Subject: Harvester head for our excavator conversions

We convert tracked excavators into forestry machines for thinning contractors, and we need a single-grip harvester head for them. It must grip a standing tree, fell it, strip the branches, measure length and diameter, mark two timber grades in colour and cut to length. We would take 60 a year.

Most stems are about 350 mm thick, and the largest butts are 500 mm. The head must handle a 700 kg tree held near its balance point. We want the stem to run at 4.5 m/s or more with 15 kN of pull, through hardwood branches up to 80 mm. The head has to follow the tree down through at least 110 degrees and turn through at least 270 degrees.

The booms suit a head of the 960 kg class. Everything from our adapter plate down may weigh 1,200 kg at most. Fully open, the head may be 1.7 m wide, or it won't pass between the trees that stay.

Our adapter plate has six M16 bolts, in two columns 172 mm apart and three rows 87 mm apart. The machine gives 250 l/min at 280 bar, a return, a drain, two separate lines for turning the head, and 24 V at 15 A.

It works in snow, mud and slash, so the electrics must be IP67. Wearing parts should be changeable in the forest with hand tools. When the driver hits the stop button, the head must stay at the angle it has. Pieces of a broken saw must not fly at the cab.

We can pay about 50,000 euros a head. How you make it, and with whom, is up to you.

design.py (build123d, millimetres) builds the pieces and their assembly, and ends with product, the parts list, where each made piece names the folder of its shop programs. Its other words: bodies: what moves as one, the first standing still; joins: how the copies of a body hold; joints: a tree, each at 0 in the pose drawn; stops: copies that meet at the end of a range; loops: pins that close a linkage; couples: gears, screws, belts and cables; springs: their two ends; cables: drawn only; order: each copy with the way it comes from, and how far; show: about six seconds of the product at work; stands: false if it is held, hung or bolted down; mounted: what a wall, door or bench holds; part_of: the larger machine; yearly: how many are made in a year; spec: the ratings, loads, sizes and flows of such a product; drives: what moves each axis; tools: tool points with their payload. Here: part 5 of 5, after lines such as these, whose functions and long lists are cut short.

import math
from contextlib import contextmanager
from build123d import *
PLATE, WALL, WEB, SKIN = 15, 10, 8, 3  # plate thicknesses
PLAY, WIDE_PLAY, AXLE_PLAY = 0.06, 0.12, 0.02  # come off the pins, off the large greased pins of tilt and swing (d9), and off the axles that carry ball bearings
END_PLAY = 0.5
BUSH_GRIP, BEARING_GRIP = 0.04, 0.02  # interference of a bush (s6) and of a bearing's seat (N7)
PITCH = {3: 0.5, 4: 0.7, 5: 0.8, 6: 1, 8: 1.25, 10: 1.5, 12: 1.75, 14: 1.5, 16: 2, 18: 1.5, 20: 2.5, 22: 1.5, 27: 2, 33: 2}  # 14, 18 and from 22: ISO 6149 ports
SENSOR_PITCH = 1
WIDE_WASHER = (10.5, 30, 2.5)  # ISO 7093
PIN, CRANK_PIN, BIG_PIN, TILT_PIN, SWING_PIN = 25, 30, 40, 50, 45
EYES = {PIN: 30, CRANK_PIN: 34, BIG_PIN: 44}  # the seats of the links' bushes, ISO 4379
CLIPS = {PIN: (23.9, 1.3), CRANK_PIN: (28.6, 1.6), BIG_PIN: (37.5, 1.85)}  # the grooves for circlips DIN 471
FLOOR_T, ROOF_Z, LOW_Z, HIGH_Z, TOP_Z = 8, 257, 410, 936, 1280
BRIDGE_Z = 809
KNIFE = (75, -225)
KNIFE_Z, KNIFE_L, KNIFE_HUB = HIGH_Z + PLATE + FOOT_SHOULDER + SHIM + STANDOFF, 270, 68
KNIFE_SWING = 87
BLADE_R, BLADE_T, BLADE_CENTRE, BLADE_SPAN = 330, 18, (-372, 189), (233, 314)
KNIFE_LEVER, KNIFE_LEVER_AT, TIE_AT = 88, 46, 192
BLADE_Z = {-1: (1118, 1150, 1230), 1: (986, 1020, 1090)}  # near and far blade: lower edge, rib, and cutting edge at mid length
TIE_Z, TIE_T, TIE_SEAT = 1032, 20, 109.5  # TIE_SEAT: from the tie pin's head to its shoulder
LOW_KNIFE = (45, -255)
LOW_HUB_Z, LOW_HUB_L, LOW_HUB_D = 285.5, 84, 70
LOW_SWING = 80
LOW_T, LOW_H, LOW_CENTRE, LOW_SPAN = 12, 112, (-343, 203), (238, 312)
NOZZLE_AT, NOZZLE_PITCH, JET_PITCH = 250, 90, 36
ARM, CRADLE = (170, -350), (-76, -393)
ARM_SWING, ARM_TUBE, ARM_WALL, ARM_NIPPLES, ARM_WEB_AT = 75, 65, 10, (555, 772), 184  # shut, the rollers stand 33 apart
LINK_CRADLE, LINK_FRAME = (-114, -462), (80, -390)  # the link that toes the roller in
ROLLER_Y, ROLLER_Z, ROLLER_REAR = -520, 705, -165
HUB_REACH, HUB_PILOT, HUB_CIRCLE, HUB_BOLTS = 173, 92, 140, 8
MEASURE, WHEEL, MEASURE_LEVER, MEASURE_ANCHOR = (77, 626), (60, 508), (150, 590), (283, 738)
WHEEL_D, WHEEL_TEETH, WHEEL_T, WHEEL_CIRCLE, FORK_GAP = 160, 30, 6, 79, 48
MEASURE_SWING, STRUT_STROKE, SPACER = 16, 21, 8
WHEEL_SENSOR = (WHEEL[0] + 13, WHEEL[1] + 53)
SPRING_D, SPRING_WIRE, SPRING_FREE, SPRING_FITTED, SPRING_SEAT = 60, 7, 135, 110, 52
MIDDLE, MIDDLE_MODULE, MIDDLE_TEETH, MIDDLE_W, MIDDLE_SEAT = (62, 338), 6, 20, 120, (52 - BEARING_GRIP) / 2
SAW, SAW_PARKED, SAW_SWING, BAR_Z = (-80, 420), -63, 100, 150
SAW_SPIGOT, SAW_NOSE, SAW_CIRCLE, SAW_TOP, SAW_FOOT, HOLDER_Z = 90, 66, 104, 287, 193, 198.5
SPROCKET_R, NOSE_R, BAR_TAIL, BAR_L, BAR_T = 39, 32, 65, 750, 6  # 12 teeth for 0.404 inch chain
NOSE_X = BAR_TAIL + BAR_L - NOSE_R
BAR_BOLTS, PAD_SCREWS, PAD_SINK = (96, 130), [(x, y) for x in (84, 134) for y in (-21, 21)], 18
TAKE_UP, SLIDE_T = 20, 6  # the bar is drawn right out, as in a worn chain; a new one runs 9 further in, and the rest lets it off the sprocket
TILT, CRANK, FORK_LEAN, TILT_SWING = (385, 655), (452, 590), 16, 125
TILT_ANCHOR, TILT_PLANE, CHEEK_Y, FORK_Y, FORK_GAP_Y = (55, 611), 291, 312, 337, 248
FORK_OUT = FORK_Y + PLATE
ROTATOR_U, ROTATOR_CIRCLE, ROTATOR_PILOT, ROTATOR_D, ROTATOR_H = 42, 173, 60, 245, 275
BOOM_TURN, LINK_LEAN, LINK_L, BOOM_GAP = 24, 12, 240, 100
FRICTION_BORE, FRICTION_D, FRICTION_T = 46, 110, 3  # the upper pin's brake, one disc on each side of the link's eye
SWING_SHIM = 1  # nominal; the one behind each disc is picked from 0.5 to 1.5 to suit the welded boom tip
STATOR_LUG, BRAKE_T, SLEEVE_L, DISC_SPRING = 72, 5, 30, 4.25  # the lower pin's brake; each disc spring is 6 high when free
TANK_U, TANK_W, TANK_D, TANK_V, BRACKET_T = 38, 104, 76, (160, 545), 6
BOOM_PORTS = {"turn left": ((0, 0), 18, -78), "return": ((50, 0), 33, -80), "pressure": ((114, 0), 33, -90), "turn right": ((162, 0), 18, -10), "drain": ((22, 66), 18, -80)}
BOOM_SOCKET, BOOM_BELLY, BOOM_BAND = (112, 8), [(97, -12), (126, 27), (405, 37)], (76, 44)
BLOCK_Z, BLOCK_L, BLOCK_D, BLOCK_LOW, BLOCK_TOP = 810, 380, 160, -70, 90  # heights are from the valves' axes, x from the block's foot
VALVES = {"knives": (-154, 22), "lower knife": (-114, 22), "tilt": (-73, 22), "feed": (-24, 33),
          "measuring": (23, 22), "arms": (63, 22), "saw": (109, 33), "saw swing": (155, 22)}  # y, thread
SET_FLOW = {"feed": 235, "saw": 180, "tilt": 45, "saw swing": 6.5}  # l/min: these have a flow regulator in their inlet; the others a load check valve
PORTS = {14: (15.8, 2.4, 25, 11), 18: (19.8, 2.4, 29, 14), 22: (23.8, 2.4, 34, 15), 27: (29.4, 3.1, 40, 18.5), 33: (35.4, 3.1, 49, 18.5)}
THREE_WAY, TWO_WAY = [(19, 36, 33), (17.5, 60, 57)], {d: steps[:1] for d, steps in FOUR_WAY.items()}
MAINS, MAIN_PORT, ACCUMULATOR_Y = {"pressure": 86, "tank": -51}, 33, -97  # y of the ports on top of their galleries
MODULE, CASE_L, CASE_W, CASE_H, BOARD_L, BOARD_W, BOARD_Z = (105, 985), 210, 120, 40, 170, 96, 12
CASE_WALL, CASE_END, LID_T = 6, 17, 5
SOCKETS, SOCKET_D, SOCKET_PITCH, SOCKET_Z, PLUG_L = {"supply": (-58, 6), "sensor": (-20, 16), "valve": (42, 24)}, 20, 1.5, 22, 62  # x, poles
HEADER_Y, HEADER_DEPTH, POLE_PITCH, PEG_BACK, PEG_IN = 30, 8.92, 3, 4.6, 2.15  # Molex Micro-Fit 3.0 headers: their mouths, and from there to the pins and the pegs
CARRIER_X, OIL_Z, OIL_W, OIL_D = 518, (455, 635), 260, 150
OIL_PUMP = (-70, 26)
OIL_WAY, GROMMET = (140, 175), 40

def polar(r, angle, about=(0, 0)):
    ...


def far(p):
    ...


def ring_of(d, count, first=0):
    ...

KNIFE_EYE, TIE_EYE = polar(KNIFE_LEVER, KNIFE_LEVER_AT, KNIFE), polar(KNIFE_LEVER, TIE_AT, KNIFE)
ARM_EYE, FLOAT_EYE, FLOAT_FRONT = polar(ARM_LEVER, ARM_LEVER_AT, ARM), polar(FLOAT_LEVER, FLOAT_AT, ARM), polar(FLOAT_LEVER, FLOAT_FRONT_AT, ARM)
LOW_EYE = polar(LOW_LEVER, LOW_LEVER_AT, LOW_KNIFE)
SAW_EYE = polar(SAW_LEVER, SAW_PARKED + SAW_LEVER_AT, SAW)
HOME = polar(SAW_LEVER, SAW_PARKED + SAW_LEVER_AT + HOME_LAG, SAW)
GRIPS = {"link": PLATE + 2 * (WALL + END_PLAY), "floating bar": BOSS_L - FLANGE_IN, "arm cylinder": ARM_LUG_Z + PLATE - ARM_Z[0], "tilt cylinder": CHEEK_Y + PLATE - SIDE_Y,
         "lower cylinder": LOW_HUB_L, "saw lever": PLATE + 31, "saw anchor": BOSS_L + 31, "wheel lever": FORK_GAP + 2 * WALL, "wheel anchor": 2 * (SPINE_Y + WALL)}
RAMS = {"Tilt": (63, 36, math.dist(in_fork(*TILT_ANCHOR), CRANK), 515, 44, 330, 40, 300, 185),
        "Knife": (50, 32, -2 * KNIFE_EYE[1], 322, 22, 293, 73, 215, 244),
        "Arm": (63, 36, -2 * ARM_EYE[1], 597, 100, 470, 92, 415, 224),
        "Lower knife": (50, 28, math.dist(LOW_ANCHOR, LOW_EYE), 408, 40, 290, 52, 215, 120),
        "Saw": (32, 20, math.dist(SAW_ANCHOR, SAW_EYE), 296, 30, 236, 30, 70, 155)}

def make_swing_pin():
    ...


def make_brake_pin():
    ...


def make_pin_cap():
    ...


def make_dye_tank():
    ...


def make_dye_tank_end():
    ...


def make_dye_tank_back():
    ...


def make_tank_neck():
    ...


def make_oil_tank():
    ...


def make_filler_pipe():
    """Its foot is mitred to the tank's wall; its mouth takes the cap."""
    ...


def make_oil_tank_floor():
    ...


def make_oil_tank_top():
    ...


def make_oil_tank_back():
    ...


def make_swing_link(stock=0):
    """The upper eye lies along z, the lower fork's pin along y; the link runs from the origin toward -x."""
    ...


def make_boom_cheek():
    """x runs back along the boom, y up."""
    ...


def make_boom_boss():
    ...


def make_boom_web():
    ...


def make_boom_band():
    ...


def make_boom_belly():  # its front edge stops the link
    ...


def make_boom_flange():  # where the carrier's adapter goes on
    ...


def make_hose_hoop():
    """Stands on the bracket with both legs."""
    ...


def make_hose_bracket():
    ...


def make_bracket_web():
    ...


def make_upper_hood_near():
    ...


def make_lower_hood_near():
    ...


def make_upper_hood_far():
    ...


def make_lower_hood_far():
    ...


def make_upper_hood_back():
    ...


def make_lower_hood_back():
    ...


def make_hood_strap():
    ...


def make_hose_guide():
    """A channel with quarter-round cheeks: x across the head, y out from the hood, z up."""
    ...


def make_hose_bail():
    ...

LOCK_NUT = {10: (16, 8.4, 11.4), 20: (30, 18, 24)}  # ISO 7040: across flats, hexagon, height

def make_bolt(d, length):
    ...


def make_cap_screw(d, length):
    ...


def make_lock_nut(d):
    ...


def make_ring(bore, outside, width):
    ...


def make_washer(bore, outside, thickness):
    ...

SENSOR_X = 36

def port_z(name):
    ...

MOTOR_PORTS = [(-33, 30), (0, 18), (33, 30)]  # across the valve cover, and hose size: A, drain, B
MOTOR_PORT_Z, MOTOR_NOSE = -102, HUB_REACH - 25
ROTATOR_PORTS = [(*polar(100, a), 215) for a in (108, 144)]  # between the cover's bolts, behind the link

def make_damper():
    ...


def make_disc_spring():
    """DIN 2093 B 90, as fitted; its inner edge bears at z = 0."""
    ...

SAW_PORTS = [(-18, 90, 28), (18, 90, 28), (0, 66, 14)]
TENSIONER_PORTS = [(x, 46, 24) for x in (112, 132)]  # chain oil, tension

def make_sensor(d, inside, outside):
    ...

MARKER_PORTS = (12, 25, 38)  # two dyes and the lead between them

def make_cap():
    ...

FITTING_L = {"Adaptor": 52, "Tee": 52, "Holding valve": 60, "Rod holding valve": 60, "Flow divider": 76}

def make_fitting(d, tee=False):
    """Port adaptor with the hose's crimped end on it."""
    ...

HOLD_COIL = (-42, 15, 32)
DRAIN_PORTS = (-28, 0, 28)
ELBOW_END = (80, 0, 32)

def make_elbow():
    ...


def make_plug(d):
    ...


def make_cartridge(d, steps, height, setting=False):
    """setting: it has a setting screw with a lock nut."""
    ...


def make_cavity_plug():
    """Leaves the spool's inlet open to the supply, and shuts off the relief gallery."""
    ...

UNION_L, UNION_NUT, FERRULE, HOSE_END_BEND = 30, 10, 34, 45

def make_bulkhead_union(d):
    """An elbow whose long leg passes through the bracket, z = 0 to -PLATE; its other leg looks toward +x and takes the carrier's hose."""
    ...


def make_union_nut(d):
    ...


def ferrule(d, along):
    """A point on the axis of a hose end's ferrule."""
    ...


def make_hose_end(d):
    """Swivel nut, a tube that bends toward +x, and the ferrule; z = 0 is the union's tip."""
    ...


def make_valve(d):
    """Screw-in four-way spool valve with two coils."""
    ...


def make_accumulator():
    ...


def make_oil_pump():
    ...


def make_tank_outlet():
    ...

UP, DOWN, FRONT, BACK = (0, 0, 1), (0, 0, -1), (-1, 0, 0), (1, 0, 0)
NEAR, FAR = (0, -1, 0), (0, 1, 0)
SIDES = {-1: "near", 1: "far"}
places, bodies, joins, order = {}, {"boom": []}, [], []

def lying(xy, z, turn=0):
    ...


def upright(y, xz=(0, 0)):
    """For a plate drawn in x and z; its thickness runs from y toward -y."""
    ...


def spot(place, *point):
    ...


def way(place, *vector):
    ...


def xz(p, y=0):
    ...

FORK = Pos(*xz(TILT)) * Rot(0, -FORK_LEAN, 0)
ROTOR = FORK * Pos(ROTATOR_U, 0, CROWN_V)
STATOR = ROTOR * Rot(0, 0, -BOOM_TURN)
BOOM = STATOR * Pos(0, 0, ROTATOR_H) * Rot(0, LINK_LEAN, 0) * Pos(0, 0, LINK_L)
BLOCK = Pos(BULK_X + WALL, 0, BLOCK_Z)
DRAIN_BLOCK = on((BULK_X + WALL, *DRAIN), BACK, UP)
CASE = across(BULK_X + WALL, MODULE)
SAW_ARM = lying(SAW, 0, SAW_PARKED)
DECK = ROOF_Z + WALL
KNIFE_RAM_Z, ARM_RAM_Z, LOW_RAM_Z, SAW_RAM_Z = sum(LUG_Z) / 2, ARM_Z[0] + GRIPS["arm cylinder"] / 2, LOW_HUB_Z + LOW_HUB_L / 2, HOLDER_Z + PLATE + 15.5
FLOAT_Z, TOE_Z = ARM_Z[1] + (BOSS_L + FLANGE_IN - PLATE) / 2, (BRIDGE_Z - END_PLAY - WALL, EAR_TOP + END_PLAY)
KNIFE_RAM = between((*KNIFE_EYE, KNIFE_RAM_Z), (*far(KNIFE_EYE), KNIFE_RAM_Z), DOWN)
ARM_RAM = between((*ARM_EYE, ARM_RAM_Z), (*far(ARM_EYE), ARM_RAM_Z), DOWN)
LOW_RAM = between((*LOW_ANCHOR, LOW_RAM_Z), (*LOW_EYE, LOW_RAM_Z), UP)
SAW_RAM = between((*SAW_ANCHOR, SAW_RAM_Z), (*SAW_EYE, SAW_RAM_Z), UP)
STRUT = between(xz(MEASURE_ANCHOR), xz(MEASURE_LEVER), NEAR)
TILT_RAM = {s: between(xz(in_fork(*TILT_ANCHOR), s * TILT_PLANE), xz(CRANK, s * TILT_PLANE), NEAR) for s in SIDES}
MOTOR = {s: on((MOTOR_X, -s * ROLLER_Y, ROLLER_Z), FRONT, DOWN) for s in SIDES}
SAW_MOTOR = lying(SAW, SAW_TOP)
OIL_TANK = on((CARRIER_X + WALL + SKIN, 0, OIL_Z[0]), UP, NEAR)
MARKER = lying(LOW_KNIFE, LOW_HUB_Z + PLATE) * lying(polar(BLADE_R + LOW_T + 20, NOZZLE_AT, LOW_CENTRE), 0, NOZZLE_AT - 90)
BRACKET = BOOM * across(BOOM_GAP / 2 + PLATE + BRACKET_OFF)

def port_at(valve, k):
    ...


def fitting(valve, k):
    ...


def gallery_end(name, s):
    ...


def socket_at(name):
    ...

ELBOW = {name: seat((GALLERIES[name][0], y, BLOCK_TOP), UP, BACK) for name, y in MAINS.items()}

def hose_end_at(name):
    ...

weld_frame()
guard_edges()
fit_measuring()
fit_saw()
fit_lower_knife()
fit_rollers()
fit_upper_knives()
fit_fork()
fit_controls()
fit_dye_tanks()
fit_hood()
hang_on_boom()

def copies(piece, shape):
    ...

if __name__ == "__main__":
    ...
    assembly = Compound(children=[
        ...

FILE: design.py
        *copies("Check valve", make_cartridge(22, TWO_WAY[22], 14)),  # Check valve
        *copies("Adaptor M18", make_fitting(18)),  # Adaptor M18
        *copies("Float valve M22", make_valve(22)),  # Float valve M22
        *copies("Cavity plug", make_cavity_plug()),  # Cavity plug
        *copies("Tee M18", make_fitting(18, tee=True)),  # Tee M18
        *copies("Valve M33", make_valve(33)),  # Valve M33
        *copies("Tee M27", make_fitting(27, tee=True)),  # Tee M27
        *copies("Float valve M33", make_valve(33)),  # Float valve M33
        *copies("Adaptor M27", make_fitting(27)),  # Adaptor M27
        *copies("Port plug M27", make_plug(27)),  # Port plug M27
        *copies("Elbow", make_elbow()),  # Elbow
        *copies("Accumulator", make_accumulator()),  # Accumulator
        *copies("Oil tank back", make_oil_tank_back()),  # Oil tank back
        *copies("Oil tank", make_oil_tank()),  # Oil tank
        *copies("Oil tank floor", make_oil_tank_floor()),  # Oil tank floor
        *copies("Oil tank top", make_oil_tank_top()),  # Oil tank top
        *copies("Tank neck", make_tank_neck()),  # Tank neck
        *copies("Filler pipe", make_filler_pipe()),  # Filler pipe
        *copies("Filler cap", make_cap()),  # Filler cap
        *copies("Chain oil pump", make_oil_pump()),  # Chain oil pump
        *copies("Bolt M8x12", make_bolt(8, 12)),  # Bolt M8x12
        *copies("Dye tank back", make_dye_tank_back()),  # Dye tank back
        *copies("Dye tank", make_dye_tank()),  # Dye tank
        *copies("Dye tank end", make_dye_tank_end()),  # Dye tank end
        *copies("Tank outlet", make_tank_outlet()),  # Tank outlet
        *copies("Lower hood back", make_lower_hood_back()),  # Lower hood back
        *copies("Lower hood near", make_lower_hood_near()),  # Lower hood near
        *copies("Lower hood far", make_lower_hood_far()),  # Lower hood far
        *copies("Hose guide", make_hose_guide()),  # Hose guide
        *copies("Hose bail", make_hose_bail()),  # Hose bail
        *copies("Bolt M10x25", make_bolt(10, 25)),  # Bolt M10x25
        *copies("Lock nut M10", make_lock_nut(10)),  # Lock nut M10
        *copies("Hood strap", make_hood_strap()),  # Hood strap
        *copies("Wide washer M10", make_washer(*WIDE_WASHER)),  # Wide washer M10
        *copies("Upper hood back", make_upper_hood_back()),  # Upper hood back
        *copies("Upper hood near", make_upper_hood_near()),  # Upper hood near
        *copies("Upper hood far", make_upper_hood_far()),  # Upper hood far
        *copies("Swing link", make_swing_link()),  # Swing link
        *copies("Bush 45", make_ring(SWING_PIN, 55 + BUSH_GRIP, 45)),  # Bush 45
        *copies("Brake disc", make_ring(46, 80, BRAKE_T)),  # Brake disc
        *copies("Brake pin", make_brake_pin()),  # Brake pin
        *copies("Brake sleeve", make_ring(SWING_PIN, 55 - PLAY, SLEEVE_L)),  # Brake sleeve
        *copies("Disc spring", make_disc_spring()),  # Disc spring
        *copies("Swing pin", make_swing_pin()),  # Swing pin
        *copies("Pin cap", make_pin_cap()),  # Pin cap
        *copies("Boom web", make_boom_web()),  # Boom web
        *copies("Boom cheek", make_boom_cheek()),  # Boom cheek
        *copies("Boom boss", make_boom_boss()),  # Boom boss
        *copies("Boom belly", make_boom_belly()),  # Boom belly
        *copies("Boom flange", make_boom_flange()),  # Boom flange
        *copies("Boom band", make_boom_band()),  # Boom band
        *copies("Bracket web", make_bracket_web()),  # Bracket web
        *copies("Hose bracket", make_hose_bracket()),  # Hose bracket
        *copies("Hose hoop", make_hose_hoop()),  # Hose hoop
        *copies("Union M33", make_bulkhead_union(33)),  # Union M33
        *copies("Union nut M33", make_union_nut(33)),  # Union nut M33
        *copies("Hose end M33", make_hose_end(33)),  # Hose end M33
        *copies("Union M18", make_bulkhead_union(18)),  # Union M18
        *copies("Union nut M18", make_union_nut(18)),  # Union nut M18
        *copies("Hose end M18", make_hose_end(18)),  # Hose end M18
        *copies("Boom socket", make_sensor(12, 20, 45)),  # Boom socket
        *copies("Friction disc", make_ring(FRICTION_BORE, FRICTION_D, FRICTION_T)),  # Friction disc
        *copies("Shim 45", make_washer(FRICTION_BORE, FRICTION_D, SWING_SHIM)),  # Shim 45
        *copies("Swing damper", make_damper()),  # Swing damper
        *copies("Screw M16x45", make_cap_screw(16, 45)),  # Screw M16x45
    ])


# ---------------------------------------------------------------- the product

GREY, YELLOW, BLACK, DARK = "#a9b6c2 paint", "#f7c600 paint", "#20242b paint", "#62646e paint"
S355, PIN_STEEL = "structural steel S355", "alloy steel 42CrMo4"


def made(material, finish, *names):
    return {name: {"folder": name.lower().replace(" ", "_"), "material": material, "finish": finish} for name in names}


def unit(bought, finish, grams, *threads, material="steel"):
    return {"bought": bought, "finish": finish, "material": material, "grams": grams, **({"threads": list(threads)} if threads else {})}


def thread(male, d, start, end, pitch=None):
    return {"male": male, "d": d, "pitch": pitch or PITCH[d], "from": list(start), "to": list(end)}


def stud(d, length, pitch=None):
    return thread(True, d, (0, 0, 0), (0, 0, -length), pitch)


def hydraulic(bought, d, grams, finish="zinc steel"):
    """A fitting or cartridge that screws into the manifold and brings its own O-rings."""
    return unit(bought, finish, grams, stud(d, PORTS[d][3]))


def cylinder(name, bar, barrel_grams, rod_grams, extra=""):
    bore, rod, *_, stroke = RAMS[name]
    bought = f"hydraulic cylinder {bore}/{rod} x {stroke}, {bar} bar, with bushed eyes{extra}"
    return {f"{name} barrel": unit(bought, BLACK, barrel_grams), f"{name} rod": unit(bought, "chrome", rod_grams)}


FEED = "radial piston wheel motor 565 cm3, 280 bar, with tapered roller bearings, cross-port relief and case drain"
SAW_UNIT = "bent-axis saw motor 19 cm3, 280 bar"
ROTATOR = "rotator: hydraulic vane motor 2.5 kNm, 12 t, with thrust bearing"
BAR = "harvester guide bar 750 mm, 0.404 inch, 2.0 gauge, with sprocket nose"
TENSIONER = "hydraulic chain tensioner, stroke 20, with check valve, bleed screw and bar oil port"
SPRING_END = SPRING_SEAT + SPRING_FITTED

pieces = {
    **made(S355, GREY, "Saw roof", "Rear skirt", "End skirt", "Saw floor", "Foot web", "Stem guide", "Lower shelf", "Spine plate", "Spine front", "Bridge", "Shelf gusset", "Shelf rib", "Roof rib", "Cheek brace", "Post", "Upper shelf",
           "Bulkhead", "Cheek web", "Anchor lug", "Tank carrier", "Pin boss", "Small boss", "Crank boss", "Tilt boss", "Saw housing", "Crown", "Fork arm", "Front web", "Rear web", "Fork lug", "Fork boss", "Keeper",
           "Knife foot boss", "Arm foot boss", "Spine doubler", "Spine ledge", "Foot gusset", "Buffer pad", "Lock lug", "Stop block"),
    **made(S355, BLACK, "Bush housing", "Arm top flange", "Arm mid flange", "Arm foot flange", "Arm lug", "Arm web", "Arm strip", "Arm tube", "Floating bar", "Toe link", "Tie bar", "Motor plate", "Upper ear", "Lower ear",
           "Arm boss", "Roller shell", "Roller disc", "Roller ring", "Saw hub", "Bar holder", "Saw cover", "Saw cover front", "Hood strap", "Hose bail"),
    **made(S355, "#26313d paint", "Upper hood near", "Upper hood far", "Upper hood back", "Lower hood near", "Lower hood far", "Lower hood back"),
    **made(S355, YELLOW, "Guard", "Guard rib", "Guard arm", "Lower knife hub"),
    **made(S355, DARK, "Motor cover", "Boom cheek", "Boom boss", "Boom web", "Boom belly", "Boom flange", "Boom band", "Bracket web", "Hose bracket", "Hose hoop", "Hose guide", "Pin cap"),
    **made(S355, "zinc steel", "Measuring hub", "Measuring arm", "Wheel hub", "Spacer", "Long spacer", "Saw retainer", "Bar clamp", "Chain catcher", "Manifold"),
    **made(PIN_STEEL, "steel", "Knife pin", "Arm pin", "Cradle pin", "Lower knife pin", "Tilt pin", "Measuring pin", "Far bar pin", "Swing pin", "Brake pin",
           *(f"{kind.capitalize()} pin" for kind in GRIPS), "Knife cylinder pin", "Long cylinder pin", "Wheel axle", "Middle axle", "Tie pin"),
    **made(PIN_STEEL, YELLOW, "Near knife", "Far knife", "Fixed knife"),
    **made("wear steel 450 HB", GREY, "Side plate", "Top plate", "Wear strip"),
    **made("structural steel S690", GREY, "Tilt cheek"),
    **made("wear steel 450 HB", YELLOW, "Lower blade", "Lower knife rib", "Lower knife web"),
    **made("wear steel 450 HB", "zinc steel", "Measuring wheel"),
    **made("case-hardening steel 16MnCr5", "#3a3d48 paint", "Stud bar"),
    **made(PIN_STEEL, "blackened steel", "Middle roller"),
    **made("cast steel", DARK, "Swing link"),
    **made("spring steel", YELLOW, "Wheel spring"),
    **made("aluminium 5052-H32", "aluminium", "Dye tank", "Dye tank end", "Dye tank back", "Oil tank", "Oil tank floor", "Oil tank top", "Oil tank back", "Module lid"),
    **made("aluminium 6061-T6", "aluminium", "Tank neck", "Filler pipe", "Module case"),
    **made("foam", "black rubber", "Module gasket"),  # closed-cell EPDM
    **made("FR4", "green", "Module board"),
    **{name: {"bought": f"{'ISO4017' if name[0] == 'B' else 'ISO4762'} {name.split()[1]}"} for name in places if name.startswith(("Bolt M", "Screw M"))},
    **{f"Bearing {size} {ring}": {"bought": f"BEARING {size}"} for size in (6005, 6205) for ring in ("inner", "outer")},
    **{f"Lock nut M{d}": {"bought": f"ISO7040 M{d}"} for d in LOCK_NUT},
    "Wide washer M10": unit("wide washer ISO 7093 10.5 x 30 x 2.5", "zinc steel", 12),
    "Sunk screw M8x16": unit("countersunk screw ISO 10642 M8x16", "blackened steel", 8, thread(True, 8, (0, 0, -4), (0, 0, -16))),
    **{f"{name.capitalize()} socket": unit(f"panel socket M23, {poles} poles, IP67, keyed {key}, with wires and Micro-Fit plug", "nickel", 45, stud(SOCKET_D, CASE_WALL, SOCKET_PITCH), thread(True, 23, (0, 0, 6), (0, 0, 20), 1), material="brass")
       for (name, (_, poles)), key in zip(SOCKETS.items(), "ABC")},
    **{f"{name.capitalize()} plug": unit(f"overmoulded harness plug M23, {poles} poles, IP67, keyed {key}", "black plastic", 70, thread(False, 23, (0, 0, 8), (0, 0, 20), 1), material="PA6") for (name, (_, poles)), key in zip(SOCKETS.items(), "ABC")},
    "Washer M10": {"bought": "ISO7089 M10"},
    **{f"Lock washer M{d}": unit(f"wedge-lock washer pair DIN 25201 M{d}", "zinc steel", grams) for d, grams in ((10, 2), (12, 3), (16, 7))},
    **{f"Circlip {d}": {**unit(f"circlip DIN 471 {d} x {width - 0.1:g}", "blackened steel", grams, material="spring steel"), "flexible": True} for (d, (_, width)), grams in zip(CLIPS.items(), (2, 3, 6))},
    **{f"Eye bush {d}": unit(f"filament-wound PTFE bush ISO 4379 {d} x {EYES[d]} x {length}, 140 MPa oscillating, dry", "black plastic", 8, material="phenolic laminate")
       for d, length in ((PIN, TIE_T), (CRANK_PIN, PLATE), (BIG_PIN, PLATE))},
    "Shim 25": unit("shim washer DIN 988 25 x 35 x 1.5, picked to suit", "steel", 6),
    "Shim 40": unit("hardened shim washer 40 x 62 x 3, picked to suit", "steel", 41),
    "Shim 45": unit("pin shim washer 46 x 110 x 1, picked to suit", "zinc steel", 62),
    "Bush 25": unit("flanged bronze bush ISO 4379 25 x 32 x 30, graphite-plugged", "bronze", 100, material="bronze"),
    "Bush 40": unit("flanged bronze bush ISO 4379 40 x 50 x 40, graphite-plugged", "bronze", 280, material="bronze"),
    "Bush 45": unit("bronze bush ISO 4379 45 x 55 x 45, graphite-plugged", "bronze", 310, material="bronze"),
    "Bush 50": unit("flanged bronze bush ISO 4379 50 x 60 x 39, graphite-plugged", "bronze", 350, material="bronze"),
    "Bush 90": unit("flanged bronze bush 90 x 100 x 25, graphite-plugged", "bronze", 420, material="bronze"),
    "Friction disc": unit("swing brake friction disc 46 x 110 x 3", "dark grey plastic", 45, material="phenolic laminate"),
    "Brake disc": unit("swing brake friction disc 46 x 80 x 5", "dark grey plastic", 30, material="phenolic laminate"),
    "Brake sleeve": unit("bronze bush ISO 4379 45 x 55 x 30, sliding fit outside", "bronze", 205, material="bronze"),
    "Disc spring": unit("disc spring DIN 2093 B 90 x 46 x 3.5, free height 6", "blackened steel", 129, material="spring steel"),
    "Swing damper": unit("swing damper: disc spring pack in a sealed drum", DARK, 3200),
    "Grease nipple": unit("grease nipple DIN 71412 M6", "zinc steel", 3, stud(6, 5)),
    "Buffer": unit("rubber buffer 50 x 40 with M10 stud, 70 Shore A", "black rubber", 130, stud(10, 8), material="rubber NR"),
    "Sprocket washer": unit("end washer 10.5 x 36 x 4", "zinc steel", 29),
    **cylinder("Tilt", 280, 4400, 4700, " and end cushions"),
    **cylinder("Knife", 280, 4800, 3600, " and linear sensor 4-20 mA"),
    **cylinder("Arm", 280, 5300, 4700),
    **cylinder("Lower knife", 280, 3300, 2700),
    **cylinder("Saw", 210, 1600, 1000),
    "Strut barrel": unit("hydraulic cylinder 25/16 x 21, 210 bar, with spring seat", BLACK, 1800),
    "Strut rod": unit("hydraulic cylinder 25/16 x 21, 210 bar, with spring seat", "chrome", 150, thread(True, 12, (SPRING_END, 0, 0), (SPRING_END + 16, 0, 0))),
    "Strut eye": unit("rod end 25 with spring seat, M12", "zinc steel", 500, thread(False, 12, (SPRING_END, 0, 0), (SPRING_END + 19, 0, 0))),
    "Feed motor": unit(FEED, "#b8780c paint", 36000),
    "Feed motor shaft": unit(FEED, BLACK, 9000, *(thread(False, 16, (*p, HUB_REACH), (*p, MOTOR_NOSE + 0.5)) for p in ring_of(HUB_CIRCLE, HUB_BOLTS))),
    "Rotator stator": unit(ROTATOR, "#4a505e paint", 36000),
    "Rotator rotor": unit(ROTATOR, "#2f3847 paint", 19000, *(thread(False, 16, (*p, 0), (*p, 34)) for p in ring_of(ROTATOR_CIRCLE, 6))),
    "Saw motor": unit(SAW_UNIT, BLACK, 10400),
    "Saw motor shaft": unit(SAW_UNIT, "steel", 600, thread(False, 10, (0, 0, BAR_Z - 9 - SAW_TOP), (0, 0, BAR_Z + 15 - SAW_TOP))),
    "Sprocket": unit("rim sprocket 12 teeth, 0.404 inch, keyed", "steel", 650),
    "Guide bar": unit(BAR, "#e2691f paint", 2400),
    "Nose wheel": unit(BAR, "steel", 45),
    "Saw chain": unit("harvester saw chain 0.404 inch, 2.0 gauge", "blackened steel", 620),
    "Chain tensioner": unit(TENSIONER, "zinc steel", 1200),
    "Tensioner slide": unit(TENSIONER, "steel", 420, *(thread(False, 12, (x, 0, 0), (x, 0, 26)) for x in BAR_BOLTS)),
    "Length sensor": unit("two-channel Hall pulse sensor M12, 24 V 20 mA", "stainless steel", 30, stud(12, 29, SENSOR_PITCH)),
    "Home sensor": unit("inductive switch M18, 24 V 15 mA", "stainless steel", 80, stud(18, 12, SENSOR_PITCH)),
    "Marking unit": unit("two-colour marking unit with dosing pumps 24 V 1 A", "#3a3d55 paint", 1400, *(thread(False, 10, (s * pitch / 2, 0, 0), (s * pitch / 2, 0, 22)) for s in SIDES for pitch in (NOZZLE_PITCH, JET_PITCH))),
    "Marking nozzle": unit("angled jet nozzle 1.5 with adjustable M10 stem", "brass", 30, stud(10, PLATE + 12), material="brass"),
    "Filler cap": unit("filler cap M27 with roll-over vent", "black plastic", 40, stud(27, 14), material="PA6"),
    "Tank outlet": unit("tank outlet M27 with hose tail", "black plastic", 30, stud(27, 12), material="PA6"),
    "Chain oil pump": unit("chain oil dosing pump 24 V 1 A with dip tube and level switch, M27", BLACK, 700, stud(27, 14)),
    **{f"{name} M{d}": hydraulic(f"4/3 {kind} cartridge valve M{d}, {centre} centre, {flow} l/min, 280 bar, 24 V 1 A", d, grams, BLACK)
       for name, centre in (("Valve", "closed"), ("Float valve", "float")) for d, kind, flow, grams in ((22, "solenoid", 60, 850), (33, "pilot-operated proportional", 250, 1500))},
    "Reducing valve": hydraulic("pressure reducing and relieving cartridge M22, 60 l/min, set from 20 to 210 bar", 22, 220),
    "Check valve": hydraulic("load check cartridge M22, 60 l/min, 350 bar", 22, 110),
    "Shock valve": hydraulic("dual shock and anti-cavitation cartridge M22, set to 250 bar", 22, 280),
    **{f"{name.capitalize()} flow regulator": hydraulic(f"pressure-compensated flow regulator cartridge M{d}, set to {flow:g} l/min, 350 bar", d, 180 if d == 22 else 420) for name, flow in SET_FLOW.items() for d in VALVES[name][1:]},
    **{name: hydraulic(f"solenoid poppet valve, shut at rest, with 280 bar relief, in a tee body with M18 swivel stud, coil {coil} the branches, 24 V 1 A", 18, 750, BLACK)
       for name, coil in (("Holding valve", "across"), ("Rod holding valve", "along"))},
    "Flow divider": hydraulic("flow divider and combiner 50:50, 240 l/min, 350 bar, with M27 swivel stud", 27, 1900),
    "Cavity plug": hydraulic("cavity plug M22, port 1 open to 2, port 3 blocked", 22, 90),
    **{f"{name} edge guard": unit(f"edge guard, rubber U-profile for {plate} mm plate, {mm} long", "black rubber", mm // 10, material="rubber EPDM")
       for name, mm, plate in (("Side", 410, WALL), ("Lead", 260, WALL), ("Knife hose", 290, WALL), ("Strut hose", 410, WALL), ("Bridge", 390, PLATE), ("Shelf", 775, PLATE))},
    "Grommet": unit("rubber grommet 32 x 40 for 10 mm plate", "black rubber", 12, material="rubber NBR"),
    **{f"{kind} M{d}": hydraulic(f"hose {kind.lower()} M{d}, ISO 6149", d, d * d // 2) for kind in ("Adaptor", "Tee") for d in (18, 27)},
    **{f"Union M{d}": unit(f"bulkhead elbow union M{d}, 24 degree cone", "zinc steel", 2 * d * d // 3, thread(True, d, (0, 0, 0), (0, 0, UNION_L))) for d in (18, 33)},
    **{f"Union nut M{d}": unit(f"bulkhead lock nut M{d}", "zinc steel", 3 * d // 2, thread(False, d, (0, 0, 0), (0, 0, UNION_NUT))) for d in (18, 33)},
    **{f"Hose end M{d}": unit(f"crimped 45 degree hose end with swivel nut M{d}", "zinc steel", d * d // 3, thread(False, d, (0, 0, -14), (0, 0, 0))) for d in (18, 33)},
    "Boom socket": unit("sealed panel socket M12, L-coded, 5 poles, 16 A", "black plastic", 40, stud(12, 20, SENSOR_PITCH), material="PA6"),
    "Drain block": unit("four-way hose distributor with M18 swivel stud", "zinc steel", 750, stud(18, 12)),
    "Elbow": hydraulic("adjustable hose elbow M33, ISO 6149", MAIN_PORT, 750),
    **{f"Port plug M{d}": hydraulic(f"port plug M{d}, ISO 6149", d, grams) for d, grams in ((14, 18), (22, 55), (27, 95))},
    "Accumulator": hydraulic("diaphragm accumulator 0.35 l, 330 bar", 18, 2200, BLACK),
}
pieces["Tie pin"]["threads"] = [thread(True, 20, (0, 0, -TIE_SEAT - 5), (0, 0, -TIE_SEAT - 26))]
pieces["Near knife"]["threads"] = [thread(False, 20, *((*polar(KNIFE_LEVER, TIE_AT), TIE_Z - END_PLAY + TIE_SEAT - KNIFE_Z + z) for z in (0, 32)))]


def hinge(name, base, moves, at, axis, swing=None, **more):
    return {"name": name, "type": "hinge", "on": base, "moves": moves, "at": list(at), "axis": list(axis), **({"range": list(swing)} if swing else {}), **more}


def ram_joints(body, base, place):
    return [hinge(f"{body} barrel", base, f"{body} barrel", spot(place, 0, 0, 0), way(place)),
            {"name": f"{body} rod", "type": "slide", "on": f"{body} barrel", "moves": f"{body} rod", "at": spot(place, 100, 0, 0), "axis": way(place, 1, 0, 0)}]


def loop(a, b, at, axis=UP):
    return {"between": [a, b], "at": list(at), "axis": list(axis)}


def mirror_of(s, p, z):
    return (*(p if s < 0 else far(p)), z)


def on_blade(pivot, centre):
    """Where a stem of 350 bears on a knife."""
    return polar(BLADE_R + 6, 280, (pivot[0] + centre[0], pivot[1] + centre[1]))


joints = [
    hinge("swing fore", "boom", "link", spot(BOOM, 0, 0, 0), way(BOOM, *BACK), (-119, 61.4), holds_by="load"),
    hinge("swing side", "link", "rotator", spot(BOOM, 0, 0, -LINK_L), way(BOOM, *FAR), (-76, 100), holds_by="load"),
    hinge("rotator", "rotator", "fork", spot(ROTOR, 0, 0, 50), way(ROTOR), (-150, 150)),  # as far as the boom's hoses let it turn
    hinge("tilt", "fork", "frame", xz(TILT), NEAR, (0, TILT_SWING)),
    hinge("upper knives", "frame", "near knife", (*KNIFE, KNIFE_RAM_Z), DOWN, (0, KNIFE_SWING)),
    hinge("far knife", "frame", "far knife", (*far(KNIFE), KNIFE_RAM_Z), UP),
    hinge("tie bar", "near knife", "tie bar", (*TIE_EYE, TIE_Z + TIE_T / 2), UP),
    *ram_joints("knife", "near knife", KNIFE_RAM),
    hinge("lower knife", "frame", "lower knife", (*LOW_KNIFE, LOW_RAM_Z), DOWN, (0, LOW_SWING)),
    *ram_joints("lower", "frame", LOW_RAM),
    hinge("roller arms", "frame", "near arm", (*ARM, ROLLER_Z), DOWN, (0, ARM_SWING)),
    hinge("far arm", "frame", "far arm", (*far(ARM), ROLLER_Z), UP),
    hinge("floating bar", "near arm", "floating bar", (*FLOAT_EYE, FLOAT_Z + PLATE / 2), UP),
    *ram_joints("arm", "near arm", ARM_RAM),
    hinge("saw swing", "frame", "saw arm", (*SAW, SAW_RAM_Z), DOWN, (0, SAW_SWING)),
    *ram_joints("saw", "frame", SAW_RAM),
    hinge("saw chain", "frame", "sprocket", (*SAW, SAW_TOP - 40), DOWN),
    {"name": "chain tension", "type": "slide", "on": "saw arm", "moves": "saw bar", "at": spot(SAW_ARM, BAR_BOLTS[0], 0, BAR_Z + 22), "axis": way(SAW_ARM, *BACK), "range": [-TAKE_UP, 0],
     "holds_by": ["Chain tensioner-1", "Tensioner slide-1"]},
    hinge("nose wheel", "saw bar", "nose wheel", spot(SAW_ARM, NOSE_X, 0, BAR_Z), DOWN),
    hinge("measuring arm", "frame", "measuring arm", xz(MEASURE), NEAR, (0, MEASURE_SWING)),
    *ram_joints("strut", "frame", STRUT),
    hinge("measuring wheel", "measuring arm", "measuring wheel", xz(WHEEL), NEAR),
    hinge("middle roller", "frame", "middle roller", xz(MIDDLE), NEAR),
]
loops = [
    loop("tie bar", "far knife", (*far(KNIFE_EYE), TIE_Z + TIE_T / 2)), loop("knife rod", "far knife", (*far(KNIFE_EYE), KNIFE_RAM_Z)),
    loop("lower rod", "lower knife", (*LOW_EYE, LOW_RAM_Z)),
    loop("floating bar", "far arm", (*far(FLOAT_FRONT), FLOAT_Z + PLATE / 2)), loop("arm rod", "far arm", (*far(ARM_EYE), ARM_RAM_Z)),
    loop("saw rod", "saw arm", (*SAW_EYE, SAW_RAM_Z)), loop("strut rod", "measuring arm", xz(MEASURE_LEVER), NEAR),
]
for s, side in SIDES.items():
    joints += [hinge(f"{side} cradle", f"{side} arm", f"{side} cradle", mirror_of(s, CRADLE, ROLLER_Z), UP),
               hinge(f"{side} toe link", "frame", f"{side} toe link", mirror_of(s, LINK_FRAME, BRIDGE_Z + PLATE / 2), UP),
               hinge(f"{side} roller", f"{side} cradle", f"{side} roller", spot(MOTOR[s], 0, 0, 90), (s, 0, 0)),
               *ram_joints(f"{side} tilt", "fork", TILT_RAM[s])]
    loops += [loop(f"{side} toe link", f"{side} cradle", mirror_of(s, LINK_CRADLE, BRIDGE_Z + PLATE / 2)), loop(f"{side} tilt rod", "frame", xz(CRANK, s * TILT_PLANE), NEAR)]

# ---------------------------------------------------------------- hoses and wiring

RUBBER, WRAP, LEAD = "black rubber", "#f7c600 plastic", "dark grey plastic"
LEADS = {"supply": ["supply"], "sensor": ["diameter", "marking", "length", "saw home", "chain oil"],
         "valve": ["knives", "tilt hold", "saw swing", "saw", "arms", "measuring", "tilt", "lower knife", "feed"]}


def port(body, place, at=(0, 0, 0), out=UP):
    return body, Vector(spot(place, *at)), Vector(way(place, *out)).normalized()


def valve(name, k, branch=0):
    """A work port's hose end; a tee has two branches, -1 and 1."""
    length = FITTING_L[fitting(name, k)]
    return port("frame", port_at(name, k), *([(0, -14 * branch, length + 16), (0, -14 * branch, 30)] if branch else [(0, 0, length)]))


def coils(name):
    return port("frame", BLOCK, (BLOCK_D + 55, VALVES[name][0], 20.5))


def terminal(name):
    """Where a lead leaves the back of its plug."""
    socket, leads = next((socket, leads) for socket, leads in LEADS.items() if name in leads)
    spots = [*ring_of(17, min(len(leads), 8), 180), (0, 0)] if len(leads) > 1 else [(0, 0)]
    return port("frame", socket_at(socket), (*spots[leads.index(name)], PLUG_L))


def pigtail(name):
    """From a header on the board to its socket."""
    x = SOCKETS[name][0]
    return hose(6, port("frame", CASE, (x, HEADER_Y, BOARD_Z + 5.5), FAR), port("frame", socket_at(name), (0, 0, -CASE_WALL), DOWN), finish=LEAD)


def ram_port(name, body, place, s):
    return port(f"{body} barrel", place, (RAMS[name][7], RAMS[name][0] / 2 + 27, s * port_z(name)), FAR)


def union(name):
    return port("boom", hose_end_at(name), ferrule(BOOM_PORTS[name][1], FERRULE), xz(polar(1, 90 - HOSE_END_BEND)))


def feed_port(s, k):
    return port(f"{SIDES[s]} cradle", MOTOR[s], (74, -s * MOTOR_PORTS[k][0], MOTOR_PORT_Z), BACK)


def saw_port(k):
    return port("frame", SAW_MOTOR, (112, *SAW_PORTS[k][:2]), BACK)


def drain(k):
    return port("frame", DRAIN_BLOCK, (-48, DRAIN_PORTS[k], 16), FRONT)


def marker(k):
    return port("lower knife", MARKER, (-74, 0, MARKER_PORTS[k]), FRONT)


def dye_outlet(s):
    return port("fork", FORK, (TANK_U, s * (FORK_OUT + BRACKET_T + TANK_D / 2), TANK_V[0] - 28), DOWN)


def smooth(points):
    """Points (x, y, z) on the frame or (body, x, y, z), each with the way in which a hose runs through it."""
    rows = [p if isinstance(p[1], Vector) else (p[0], Vector(p[1:]), None) if len(p) == 4 else ("frame", Vector(p), None) for p in points]
    legs = [(b[1] - a[1]).normalized() for a, b in zip(rows, rows[1:])]
    return [(body, p, (legs[max(k - 1, 0)] + legs[min(k, len(legs) - 1)]).normalized() if along is None else along) for k, (body, p, along) in enumerate(rows)]


def strand(bundle, aside, above, side=FAR, twist=0):
    """One hose's points inside a wrapped bundle, which is twisted by so many degrees from end to end."""
    side, points = Vector(side), []
    for k, (body, p, along) in enumerate(smooth(bundle)):
        side = (side - along * side.dot(along)).normalized()
        points.append((body, p + (side * aside + along.cross(side) * above).rotate(Axis((0, 0, 0), along), twist * k / (len(bundle) - 1)), along))
    return points


def backward(points):
    return [(body, p, -along) for body, p, along in points[::-1]]


def boom_strand(aside, above):
    return strand(BOOM_LOOP, aside, above, twist=BOOM_TWIST)


def feed_strand(s, aside, above):
    return backward(strand(FEED_LOOP[s][::-1], aside, above))


def cable(d, finish, points):
    return {"d": d, "finish": finish, "through": [[body, [round(v, 1) for v in p], [round(v, 3) for v in along]] for body, p, along in smooth(points)]}


def hose(d, start, *points, finish=RUBBER):
    *points, (body, end, out) = points
    return cable(d, finish, [start, *points, (body, end, -out)])


def wire(name, *points):
    """A sheathed lead of two to four cores."""
    return hose(8 if name == "supply" else 5, terminal(name), *points, finish=LEAD)


def coil_lead(name):
    """In an arch over the block and its big hoses, and down to a valve's coils."""
    start, end = terminal(name)[1], coils(name)[1]
    return wire(name, *((x, start.Y + (end.Y - start.Y) * share, z) for x, share, z in ((start.X + 58, 0.06, 1165), (start.X + 150, 0.42, 1120), (end.X, 0.94, 975))), coils(name))


# The middle lines of the bundles
BOOM_LOOP = [(770, 0, 872), (868, 0, 812), (945, 15, 730), (990, 110, 660), (995, 290, 645), (935, 470, 730), (850, 560, 920), (815, 530, 1170), ("fork", 815, 380, 1315), ("fork", 720, 190, 1350),
             ("rotator", 612, 60, 1462), ("boom", 535, 28, 1612), ("boom", 486, 26, 1714), ("boom", 428, 33, 1790)]
BOOM_TWIST = -120
FEED_LOOP = {-1: [(303, -290, 322), (284, -400, 306), (240, -500, 279), (169, -580, 281), (97, -640, 319), (38, -660, 379), ("near cradle", -29, -582, 512)],
             1: [(303, 290, 328), (296, 400, 330), (256, 510, 338), (170, 600, 362), (52, 640, 425), ("far cradle", -29, 582, 512)]}
SLEEVE = {s: [(292, s * 272, 364), (303, s * 338, 383), (334, s * 377, 444), (380, s * 385, 522), ("fork", 424, s * 388, 620), ("fork", 450, s * 384, 732), ("fork", 464, s * 376, 846), ("fork", 470, s * 365, 920)] for s in SIDES}


def saw_loop(k):
    """Down through the roof, and in a loop that is long enough for the whole swing to the tensioner."""
    x, y, z = TENSIONER_PORTS[k]
    level, grommet = BAR_Z + BAR_T / 2 + z, Vector(OIL_WAY[0] + 14 * k - 7, OIL_WAY[1], ROOF_Z + WALL / 2)
    return [("frame", grommet, Vector(DOWN)), (200 + 14 * k, 215, level + 6), (235 + 14 * k, 320, level), (185 + 10 * k, 425 + 10 * k, level), (85, 440 + 14 * k, level),
            ("saw arm", *spot(SAW_ARM, x - 30 - 8 * k, y + 40 + 14 * k, level)), port("saw arm", SAW_ARM, (x, y, level), FAR)]


def blade_run(k):
    """Round the lower knife's hub, and between its ribs to the nozzles."""
    centre, z = (LOW_KNIFE[0] + LOW_CENTRE[0], LOW_KNIFE[1] + LOW_CENTRE[1]), LOW_HUB_Z + PLATE + MARKER_PORTS[k]
    return [("frame", Vector(*polar(56, 70, LOW_KNIFE), z), Vector(*polar(1, 175))), ("lower knife", Vector(*polar(44, 192, LOW_KNIFE), z), Vector(*polar(1, 280))), ("lower knife", *polar(90, 232, LOW_KNIFE), z),
            *(("lower knife", *polar(BLADE_R + LOW_T + out, a, centre), z) for out, a in ((36, 301), (18, 288), (14, 272)))]

# Oil: pressure (280 bar, 250 l/min), return and case drain come from the carrier, which has the main relief valve, to the bulkhead unions on the boom tip; so do the rotator's two lines,
#   which hang in loops that are long enough for the link's whole swing.
#   In the manifold one 4/3 valve each serves: feed, saw, saw swing, knives, lower knife, arms, tilt (both cylinders), measuring.
#   Flow regulators set the speeds: 180 l/min keeps the chain at 39 m/s, 6.5 l/min the bar at 90 degrees a second both ways, 45 l/min the tilt at 75. A flow divider keeps both feed motors in step.
#   Knives, arms and measuring wheel stay switched on while the stem runs: their reducing valves fill and relieve them, so that they follow it at the set force,
#   and their load check valves keep that force when feed or saw draws the gallery down. Shock valves spare the knives' and arms' cylinders from knocks.
#   At rest the chain runs out; the other valves hold their cylinders and brake the rollers. The tilt floats with the falling tree only while its two holding valves are live:
#   without current they shut both sides of the cylinders, and the head stays where it is.
#   The saw swing's return stroke also fills the chain tensioner. The accumulator sits on the pressure gallery.
# Rail 24 V, 15 A, fused again at 10 A on the board: from the carrier through the cab's stop button and door switch to the boom socket, and in 4 x 1 mm2 with the CAN pair to the module's socket "supply".
#   The stop button cuts this rail, so every valve goes to rest. On the board it feeds 12 protected drivers with 21 high-side outputs, 1 A each, of which 8 at most are on together; every coil's other end is on ground.
#   Socket "valve": two for each valve's coils, those of feed and saw with current control, and one for each holding valve (both in the lead "tilt hold", which runs on from the first to the second).
#   Socket "sensor": one for the chain oil pump ("chain oil"), and two for the marking pumps ("marking").
# Rail 5 V, 0.5 A: from the board's step-down module to the controller and the CAN transceiver.
# Inputs, also on the socket "sensor" and on a 0.5 A fuse of their own: the knife cylinder's linear sensor, 4-20 mA ("diameter"), the wheel's two pulse trains ("length"),
#   the saw's home switch ("saw home"), and the chain oil's level switch ("chain oil").
# Where hoses and leads pass a bare plate edge, they wear a woven nylon sleeve.
cables = [
    # The boom's bundle in its wrap, and the rotator
    cable(96, WRAP, smooth(BOOM_LOOP)[2:]),
    hose(36, port("frame", ELBOW["tank"], ELBOW_END, BACK), (560, -47, 928), (674, -30, 907), *boom_strand(-19, 0), union("return")),
    hose(36, port("frame", ELBOW["pressure"], ELBOW_END, BACK), (608, 71, 925), (688, 37, 904), *boom_strand(19, 0), union("pressure")),
    hose(18, port("frame", DRAIN_BLOCK, (0, 0, 62)), (479, -162, 624), (547, -136, 690), (602, -91, 779), (675, -29, 856), *boom_strand(0, -24), ("boom", 370, 33, 1906), union("drain")),
    wire("supply", (419, 44, 1190), (545, 33, 1129), (617, 20, 1005), (690, 8, 923), *boom_strand(0, 20), ("boom", 394, 17, 1913), ("boom", 383, 1, 1948), ("boom", 356, -5, 1982), port("boom", BRACKET, (*BOOM_SOCKET, PLATE + 45))),
    hose(14, union("turn left"), ("boom", 348, -29, 1834), ("boom", 314, -2, 1775), ("boom", 243, 78, 1797), ("link", 183, 151, 1849), ("link", 89, 173, 1888), ("link", 20, 123, 1841), ("link", 55, 88, 1742), port("rotator", STATOR, ROTATOR_PORTS[1])),
    hose(14, union("turn right"), ("boom", 452, 172, 1841), ("boom", 446, 267, 1851), ("link", 303, 273, 1843), ("link", 199, 260, 1855), ("link", 61, 241, 1884), ("link", 58, 134, 1851), ("link", 120, 97, 1800), port("rotator", STATOR, ROTATOR_PORTS[0])),
    # Feed motors
    *(cable(72, WRAP, smooth(FEED_LOOP[s])[1:]) for s in SIDES),
    hose(30, valve("feed", 0, -1), (386, -90, 455), (379, -146, 396), (334, -219, 343), *feed_strand(-1, -16, 5), ("near cradle", -50, -566, 573), feed_port(-1, 2)),
    hose(30, valve("feed", 1, -1), (437, -63, 552), (401, -86, 418), (323, -166, 347), *feed_strand(-1, 16, 5), ("near cradle", -54, -502, 581), feed_port(-1, 0)),
    hose(30, valve("feed", 0, 1), (353, 20, 561), (389, 104, 430), (346, 187, 341), *feed_strand(1, 16, 5), ("far cradle", -54, 570, 567), feed_port(1, 2)),
    hose(30, valve("feed", 1, 1), (473, 77, 538), (456, 136, 468), (319, 213, 352), *feed_strand(1, -16, 5), ("far cradle", -56, 505, 575), feed_port(1, 0)),
    hose(16, drain(2), (367, -192, 469), (385, -186, 380), (346, -211, 319), *feed_strand(-1, 0, -16), ("near cradle", -58, -546, 562), feed_port(-1, 1)),
    hose(16, drain(0), (276, -110, 436), (255, -31, 388), (263, 49, 362), (280, 126, 341), (295, 205, 322), *feed_strand(1, 0, -16), ("far cradle", -62, 546, 557), feed_port(1, 1)),
    # Saw
    hose(28, valve("saw", 0), (378, 115, 554), (286, 87, 434), (219, 122, 382), (176, 167, 371), (116, 362, 377), saw_port(0)),
    hose(28, valve("saw", 1), (394, 94, 560), (320, 64, 467), (235, 66, 396), (157, 139, 360), (153, 321, 333), (106, 412, 363), saw_port(1)),
    hose(14, drain(1), (338, -117, 470), (301, -41, 437), (253, 11, 411), (205, 52, 393), (151, 122, 380), (131, 203, 369), (126, 280, 360), (104, 366, 354), saw_port(2)),
    hose(14, valve("saw swing", 0), (394, 150, 592), (404, 147, 501), (407, 140, 406), (377, 141, 317), (314, 163, 253), (252, 216, 235), ram_port("Saw", "saw", SAW_RAM, 1)),
    hose(14, valve("saw swing", 1, 1), (436, 191, 574), (421, 193, 483), (407, 185, 392), (371, 172, 309), (311, 183, 245), (255, 224, 219), ram_port("Saw", "saw", SAW_RAM, -1)),
    hose(8, port("frame", OIL_TANK, (OIL_PUMP[0] + 26, OIL_PUMP[1], OIL_Z[1] - OIL_Z[0] + 45), BACK), (512, -23, 660), (428, -12, 609), (382, 6, 568), (335, 16, 511), (283, 26, 448), (228, 48, 397), (186, 79, 365), (149, 134, 327), *saw_loop(0)),
    hose(10, valve("saw swing", 1, -1), (375, 129, 588), (335, 84, 561), (297, 73, 466), (245, 82, 418), (208, 106, 382), (165, 150, 329), *saw_loop(1)),
    # Tilt cylinders, in their sleeves along the fork
    *(cable(38, RUBBER, SLEEVE[s]) for s in SIDES),
    hose(14, valve("tilt", 0, -1), (374, -102, 570), (335, -109, 495), (285, -130, 419), (270, -181, 373), *strand(SLEEVE[-1], -8, 3, BACK), ("fork", 450, -331, 974), ram_port("Tilt", "near tilt", TILT_RAM[-1], 1)),
    hose(14, valve("tilt", 1, -1), (456, -101, 550), (428, -131, 481), (392, -162, 421), (323, -203, 373), *strand(SLEEVE[-1], 8, 3, BACK), ("fork", 467, -314, 982), ram_port("Tilt", "near tilt", TILT_RAM[-1], -1)),
    hose(14, valve("tilt", 0, 1), (364, -19, 577), (378, 21, 514), (388, 70, 438), (358, 121, 388), (299, 189, 369), *strand(SLEEVE[1], -8, -3, BACK), ("fork", 450, 331, 974), ram_port("Tilt", "far tilt", TILT_RAM[1], -1)),
    hose(14, valve("tilt", 1, 1), (397, -30, 591), (405, 61, 522), (405, 111, 468), (379, 146, 411), (316, 191, 367), *strand(SLEEVE[1], 8, -3, BACK), ("fork", 467, 314, 982), ram_port("Tilt", "far tilt", TILT_RAM[1], 1)),
    # Knives, arms and measuring wheel
    hose(16, valve("knives", 0), (369, -153, 640), (300, -152, 641), (255, -146, 703), (250, -146, 819), (250, -139, 876), (254, -125, 914), ("knife barrel", 249, 41, 1046), ram_port("Knife", "knife", KNIFE_RAM, 1)),
    hose(16, valve("knives", 1), (398, -142, 621), (295, -128, 679), (283, -140, 791), (272, -112, 857), (259, -66, 924), (256, -58, 941), ("knife barrel", 235, 45, 1100), ram_port("Knife", "knife", KNIFE_RAM, -1)),
    hose(16, valve("arms", 0), (507, 206, 520), (453, 192, 451), ram_port("Arm", "arm", ARM_RAM, -1)),
    hose(16, valve("arms", 1), (506, 131, 552), (472, 141, 504), ram_port("Arm", "arm", ARM_RAM, 1)),
    hose(16, valve("lower knife", 0), (358, -105, 577), (295, -96, 484), (277, -59, 373), ram_port("Lower knife", "lower", LOW_RAM, 1)),
    hose(16, valve("lower knife", 1), (392, -117, 588), (328, -116, 521), (292, -105, 448), (282, -62, 334), ram_port("Lower knife", "lower", LOW_RAM, -1)),
    hose(12, valve("measuring", 0), (391, 24, 632), (358, 31, 615), (327, 37, 632), port("strut barrel", STRUT, (0, 36, -36), FAR)),
    hose(12, valve("measuring", 1), (395, 15, 630), port("strut barrel", STRUT, (0, 36, 36), FAR)),
    # Marking dye
    hose(8, dye_outlet(-1), ("fork", 419, -401, 707), *backward(strand(SLEEVE[-1], 0, -9, BACK)[:5]), (259, -209, 347), (190, -174, 351), (130, -177, 350), *blade_run(2), marker(2)),
    hose(8, dye_outlet(1), ("fork", 418, 401, 707), *backward(strand(SLEEVE[1], 0, 9, BACK)[:5]), (278, 191, 348), (265, 112, 357), (247, 34, 372), (218, -39, 380), (175, -112, 372), (131, -165, 349), *blade_run(0), marker(0)),
    # Valve coils, pumps and sensors
    *map(pigtail, SOCKETS),
    *map(coil_lead, VALVES),
    wire("tilt hold", (377, 97, 1162), (373, -47, 1122), (358, -170, 1010), (350, -214, 851), (351, -195, 740), (355, -138, 710), port("frame", port_at("tilt", 0), HOLD_COIL, FAR)),
    hose(5, port("frame", port_at("tilt", 0), (HOLD_COIL[0] + 6, *HOLD_COIL[1:]), FAR), (374, -118, 709), (404, -130, 709), (454, -130, 709), (484, -118, 709),
         port("frame", port_at("tilt", 1), (-HOLD_COIL[1], -HOLD_COIL[0], HOLD_COIL[2]), FRONT), finish=LEAD),
    wire("diameter", (370, 30, 1170), (399, -72, 1118), (365, -106, 1041), (328, -114, 1027), (305, -120, 1031), ("knife barrel", 196, -178, 1069), port("knife barrel", KNIFE_RAM, (SENSOR_X, RAMS["Knife"][0] / 2 + 20, 0), FRONT)),
    wire("length", (371, 49, 1174), (389, -55, 1100), (366, -125, 1023), (305, -135, 985), (244, -92, 944), (219, -29, 876), (211, -7, 807), (200, -16, 739), (185, -35, 675), (150, -48, 608), port("measuring arm", upright(-FORK_GAP / 2 - WALL, WHEEL_SENSOR), (6, 0, 10), BACK)),
    wire("saw home", (375, 131, 1169), (404, 205, 1092), (394, 203, 900), (387, 199, 723), (368, 172, 562), (314, 109, 453), (234, 131, 391), (174, 233, 367), (151, 288, 348), (119, 339, 338), (HOME[0] + 26, HOME[1] - 3, 337), port("frame", lying(HOME, DECK), (0, 0, 45))),
    wire("chain oil", (396, 72, 1164), (503, 77, 1110), (594, 109, 991), (622, 111, 863), (595, 90, 782), port("frame", OIL_TANK, (*OIL_PUMP, OIL_Z[1] - OIL_Z[0] + 71))),
    wire("marking", (385, 39, 1160), (399, -66, 1102), (364, -141, 1017), (300, -147, 986), (232, -100, 940), (212, -37, 859), (214, -21, 766), (205, -32, 693), (191, -37, 622), (173, -30, 554), (149, -28, 480), (132, -54, 413), (129, -96, 380), (118, -155, 355), *blade_run(1), marker(1)),
]


product = {
    "name": "Forestry harvester head",
    "yearly": 60,
    "pieces": pieces,
    "bodies": bodies,
    "joins": joins,
    "joints": joints,
    "stops": [{"joint": joint, "at": at, "between": between} for joint, at, *between in (
        ("swing fore", -119, "Swing link-1", "Boom web-1"), ("swing fore", 61.4, "Swing link-1", "Boom belly-1"), ("swing side", -76, "Swing link-1", "Rotator stator-1"), ("swing side", 100, "Swing link-1", "Rotator stator-1"),
        ("tilt", 0, "Buffer pad-1", "Buffer-1"), ("tilt", TILT_SWING, "Tilt cheek-1", "Stop block-1"))],
    "loops": loops,
    "couples": [{"follows": "nose wheel", "drive": "saw chain", "between": ["Nose wheel-1", "Sprocket-1"], "belt": "Saw chain-1"}],
    "springs": [{"copy": "Wheel spring-1", "from": ["strut barrel", spot(STRUT, SPRING_SEAT, 0, 0)], "to": ["strut rod", spot(STRUT, SPRING_END, 0, 0)]}],
    # Cylinders are rated as the head stands and peak on their longest lever, at their set pressure; motors give 90% of their displacement.
    # What has no reducing valve is rated at 250 bar and peaks at 280.
    "drives": [
        {"joint": "rotator", "by": ["Rotator stator-1", "Rotator rotor-1"], "rated": 2500, "peak": 2800, "speed": 120},
        {"joint": "tilt", "by": ["Tilt barrel-1", "Tilt rod-1"], "rated": 7400, "peak": 16000, "speed": 75, "brake": True},  # the holding valves are the brake; both cylinders together, of which one is named
        {"joint": "upper knives", "by": ["Knife barrel-1", "Knife rod-1"], "rated": 3950, "peak": 5900, "speed": 90},
        {"joint": "lower knife", "by": ["Lower knife barrel-1", "Lower knife rod-1"], "rated": 1650, "peak": 2100, "speed": 90},
        {"joint": "roller arms", "by": ["Arm barrel-1", "Arm rod-1"], "rated": 7400, "peak": 9000, "speed": 70},
        *({"joint": f"{side} roller", "by": [f"Feed motor-{k}", f"Feed motor shaft-{k}"], "rated": 2020, "peak": 2260, "speed": 1248} for k, side in enumerate(SIDES.values(), 1)),
        {"joint": "saw swing", "by": ["Saw barrel-1", "Saw rod-1"], "rated": 175, "peak": 400, "speed": 90},
        {"joint": "saw chain", "by": ["Saw motor-1", "Saw motor shaft-1"], "rated": 68, "peak": 76, "speed": 56800},
        {"joint": "measuring arm", "by": ["Strut barrel-1", "Strut rod-1"], "rated": 110, "peak": 190, "speed": 60},
    ],
    "tools": [{"on": "Wear strip-1", "at": [-175, 0, ROLLER_Z], "payload_kg": 700}],  # a stem of 350 on the bed
    "cables": cables,
    "order": order,
    "show": [
        {"move": {"upper knives": 35, "roller arms": 21.5, "lower knife": 41, "measuring arm": 9}, "seconds": 1},
        {"move": {"saw swing": 80, "saw chain": 2880}, "seconds": 1},
        {"move": {"saw swing": 0, "tilt": 95, "rotator": 30}, "seconds": 1.5},
        {"move": {"near roller": 720, "far roller": 720, "measuring wheel": 2070, "middle roller": 2500}, "seconds": 1.5, "steady": True},
        {"move": {"saw swing": 80, "saw chain": 5760}, "seconds": 0.7},
        {"move": {"saw swing": 0, "tilt": 0, "rotator": 0, "upper knives": 0, "roller arms": 0, "lower knife": 0, "measuring arm": 0}, "seconds": 1.5},
    ],
    "stands": False,
    "mounted": ["Boom flange-1"],
    "part_of": "excavator",
    # 960 kg for the head; 105 kg for rotator, swing link and boom tip is an estimate.
    "spec": {"grams": 1065000, "size": [None, 1540, None], "volts": 24, "watts": 199, "ip": 67,
             # An 80 mm hardwood branch on an upper knife, and the whole feed force on the lower one.
             "loads": [*({"on": f"{side.capitalize()} knife-1", "newtons": 35000, "way": list(DOWN), "at": list(mirror_of(s, on_blade(KNIFE, BLADE_CENTRE), BLADE_Z[s][2] - 15))} for s, side in SIDES.items()),
                       {"on": "Lower blade-1", "newtons": 20000, "way": list(DOWN), "at": [*on_blade(LOW_KNIFE, LOW_CENTRE), LOW_HUB_Z + LOW_H - 15]},
                       {"in": "Manifold-1", "bar": 280}],
             # The pressure and the tank gallery, each from its elbow past the cartridges to its farther end.
             "flows": [{"of": "oil", "bar": bar, "in": spot(ELBOW[name], 0, 0, -5), "out": spot(gallery_end(name, s), 0, 0, -24)} for name, s, bar in (("pressure", -1, 280), ("tank", 1, 20))]},
}
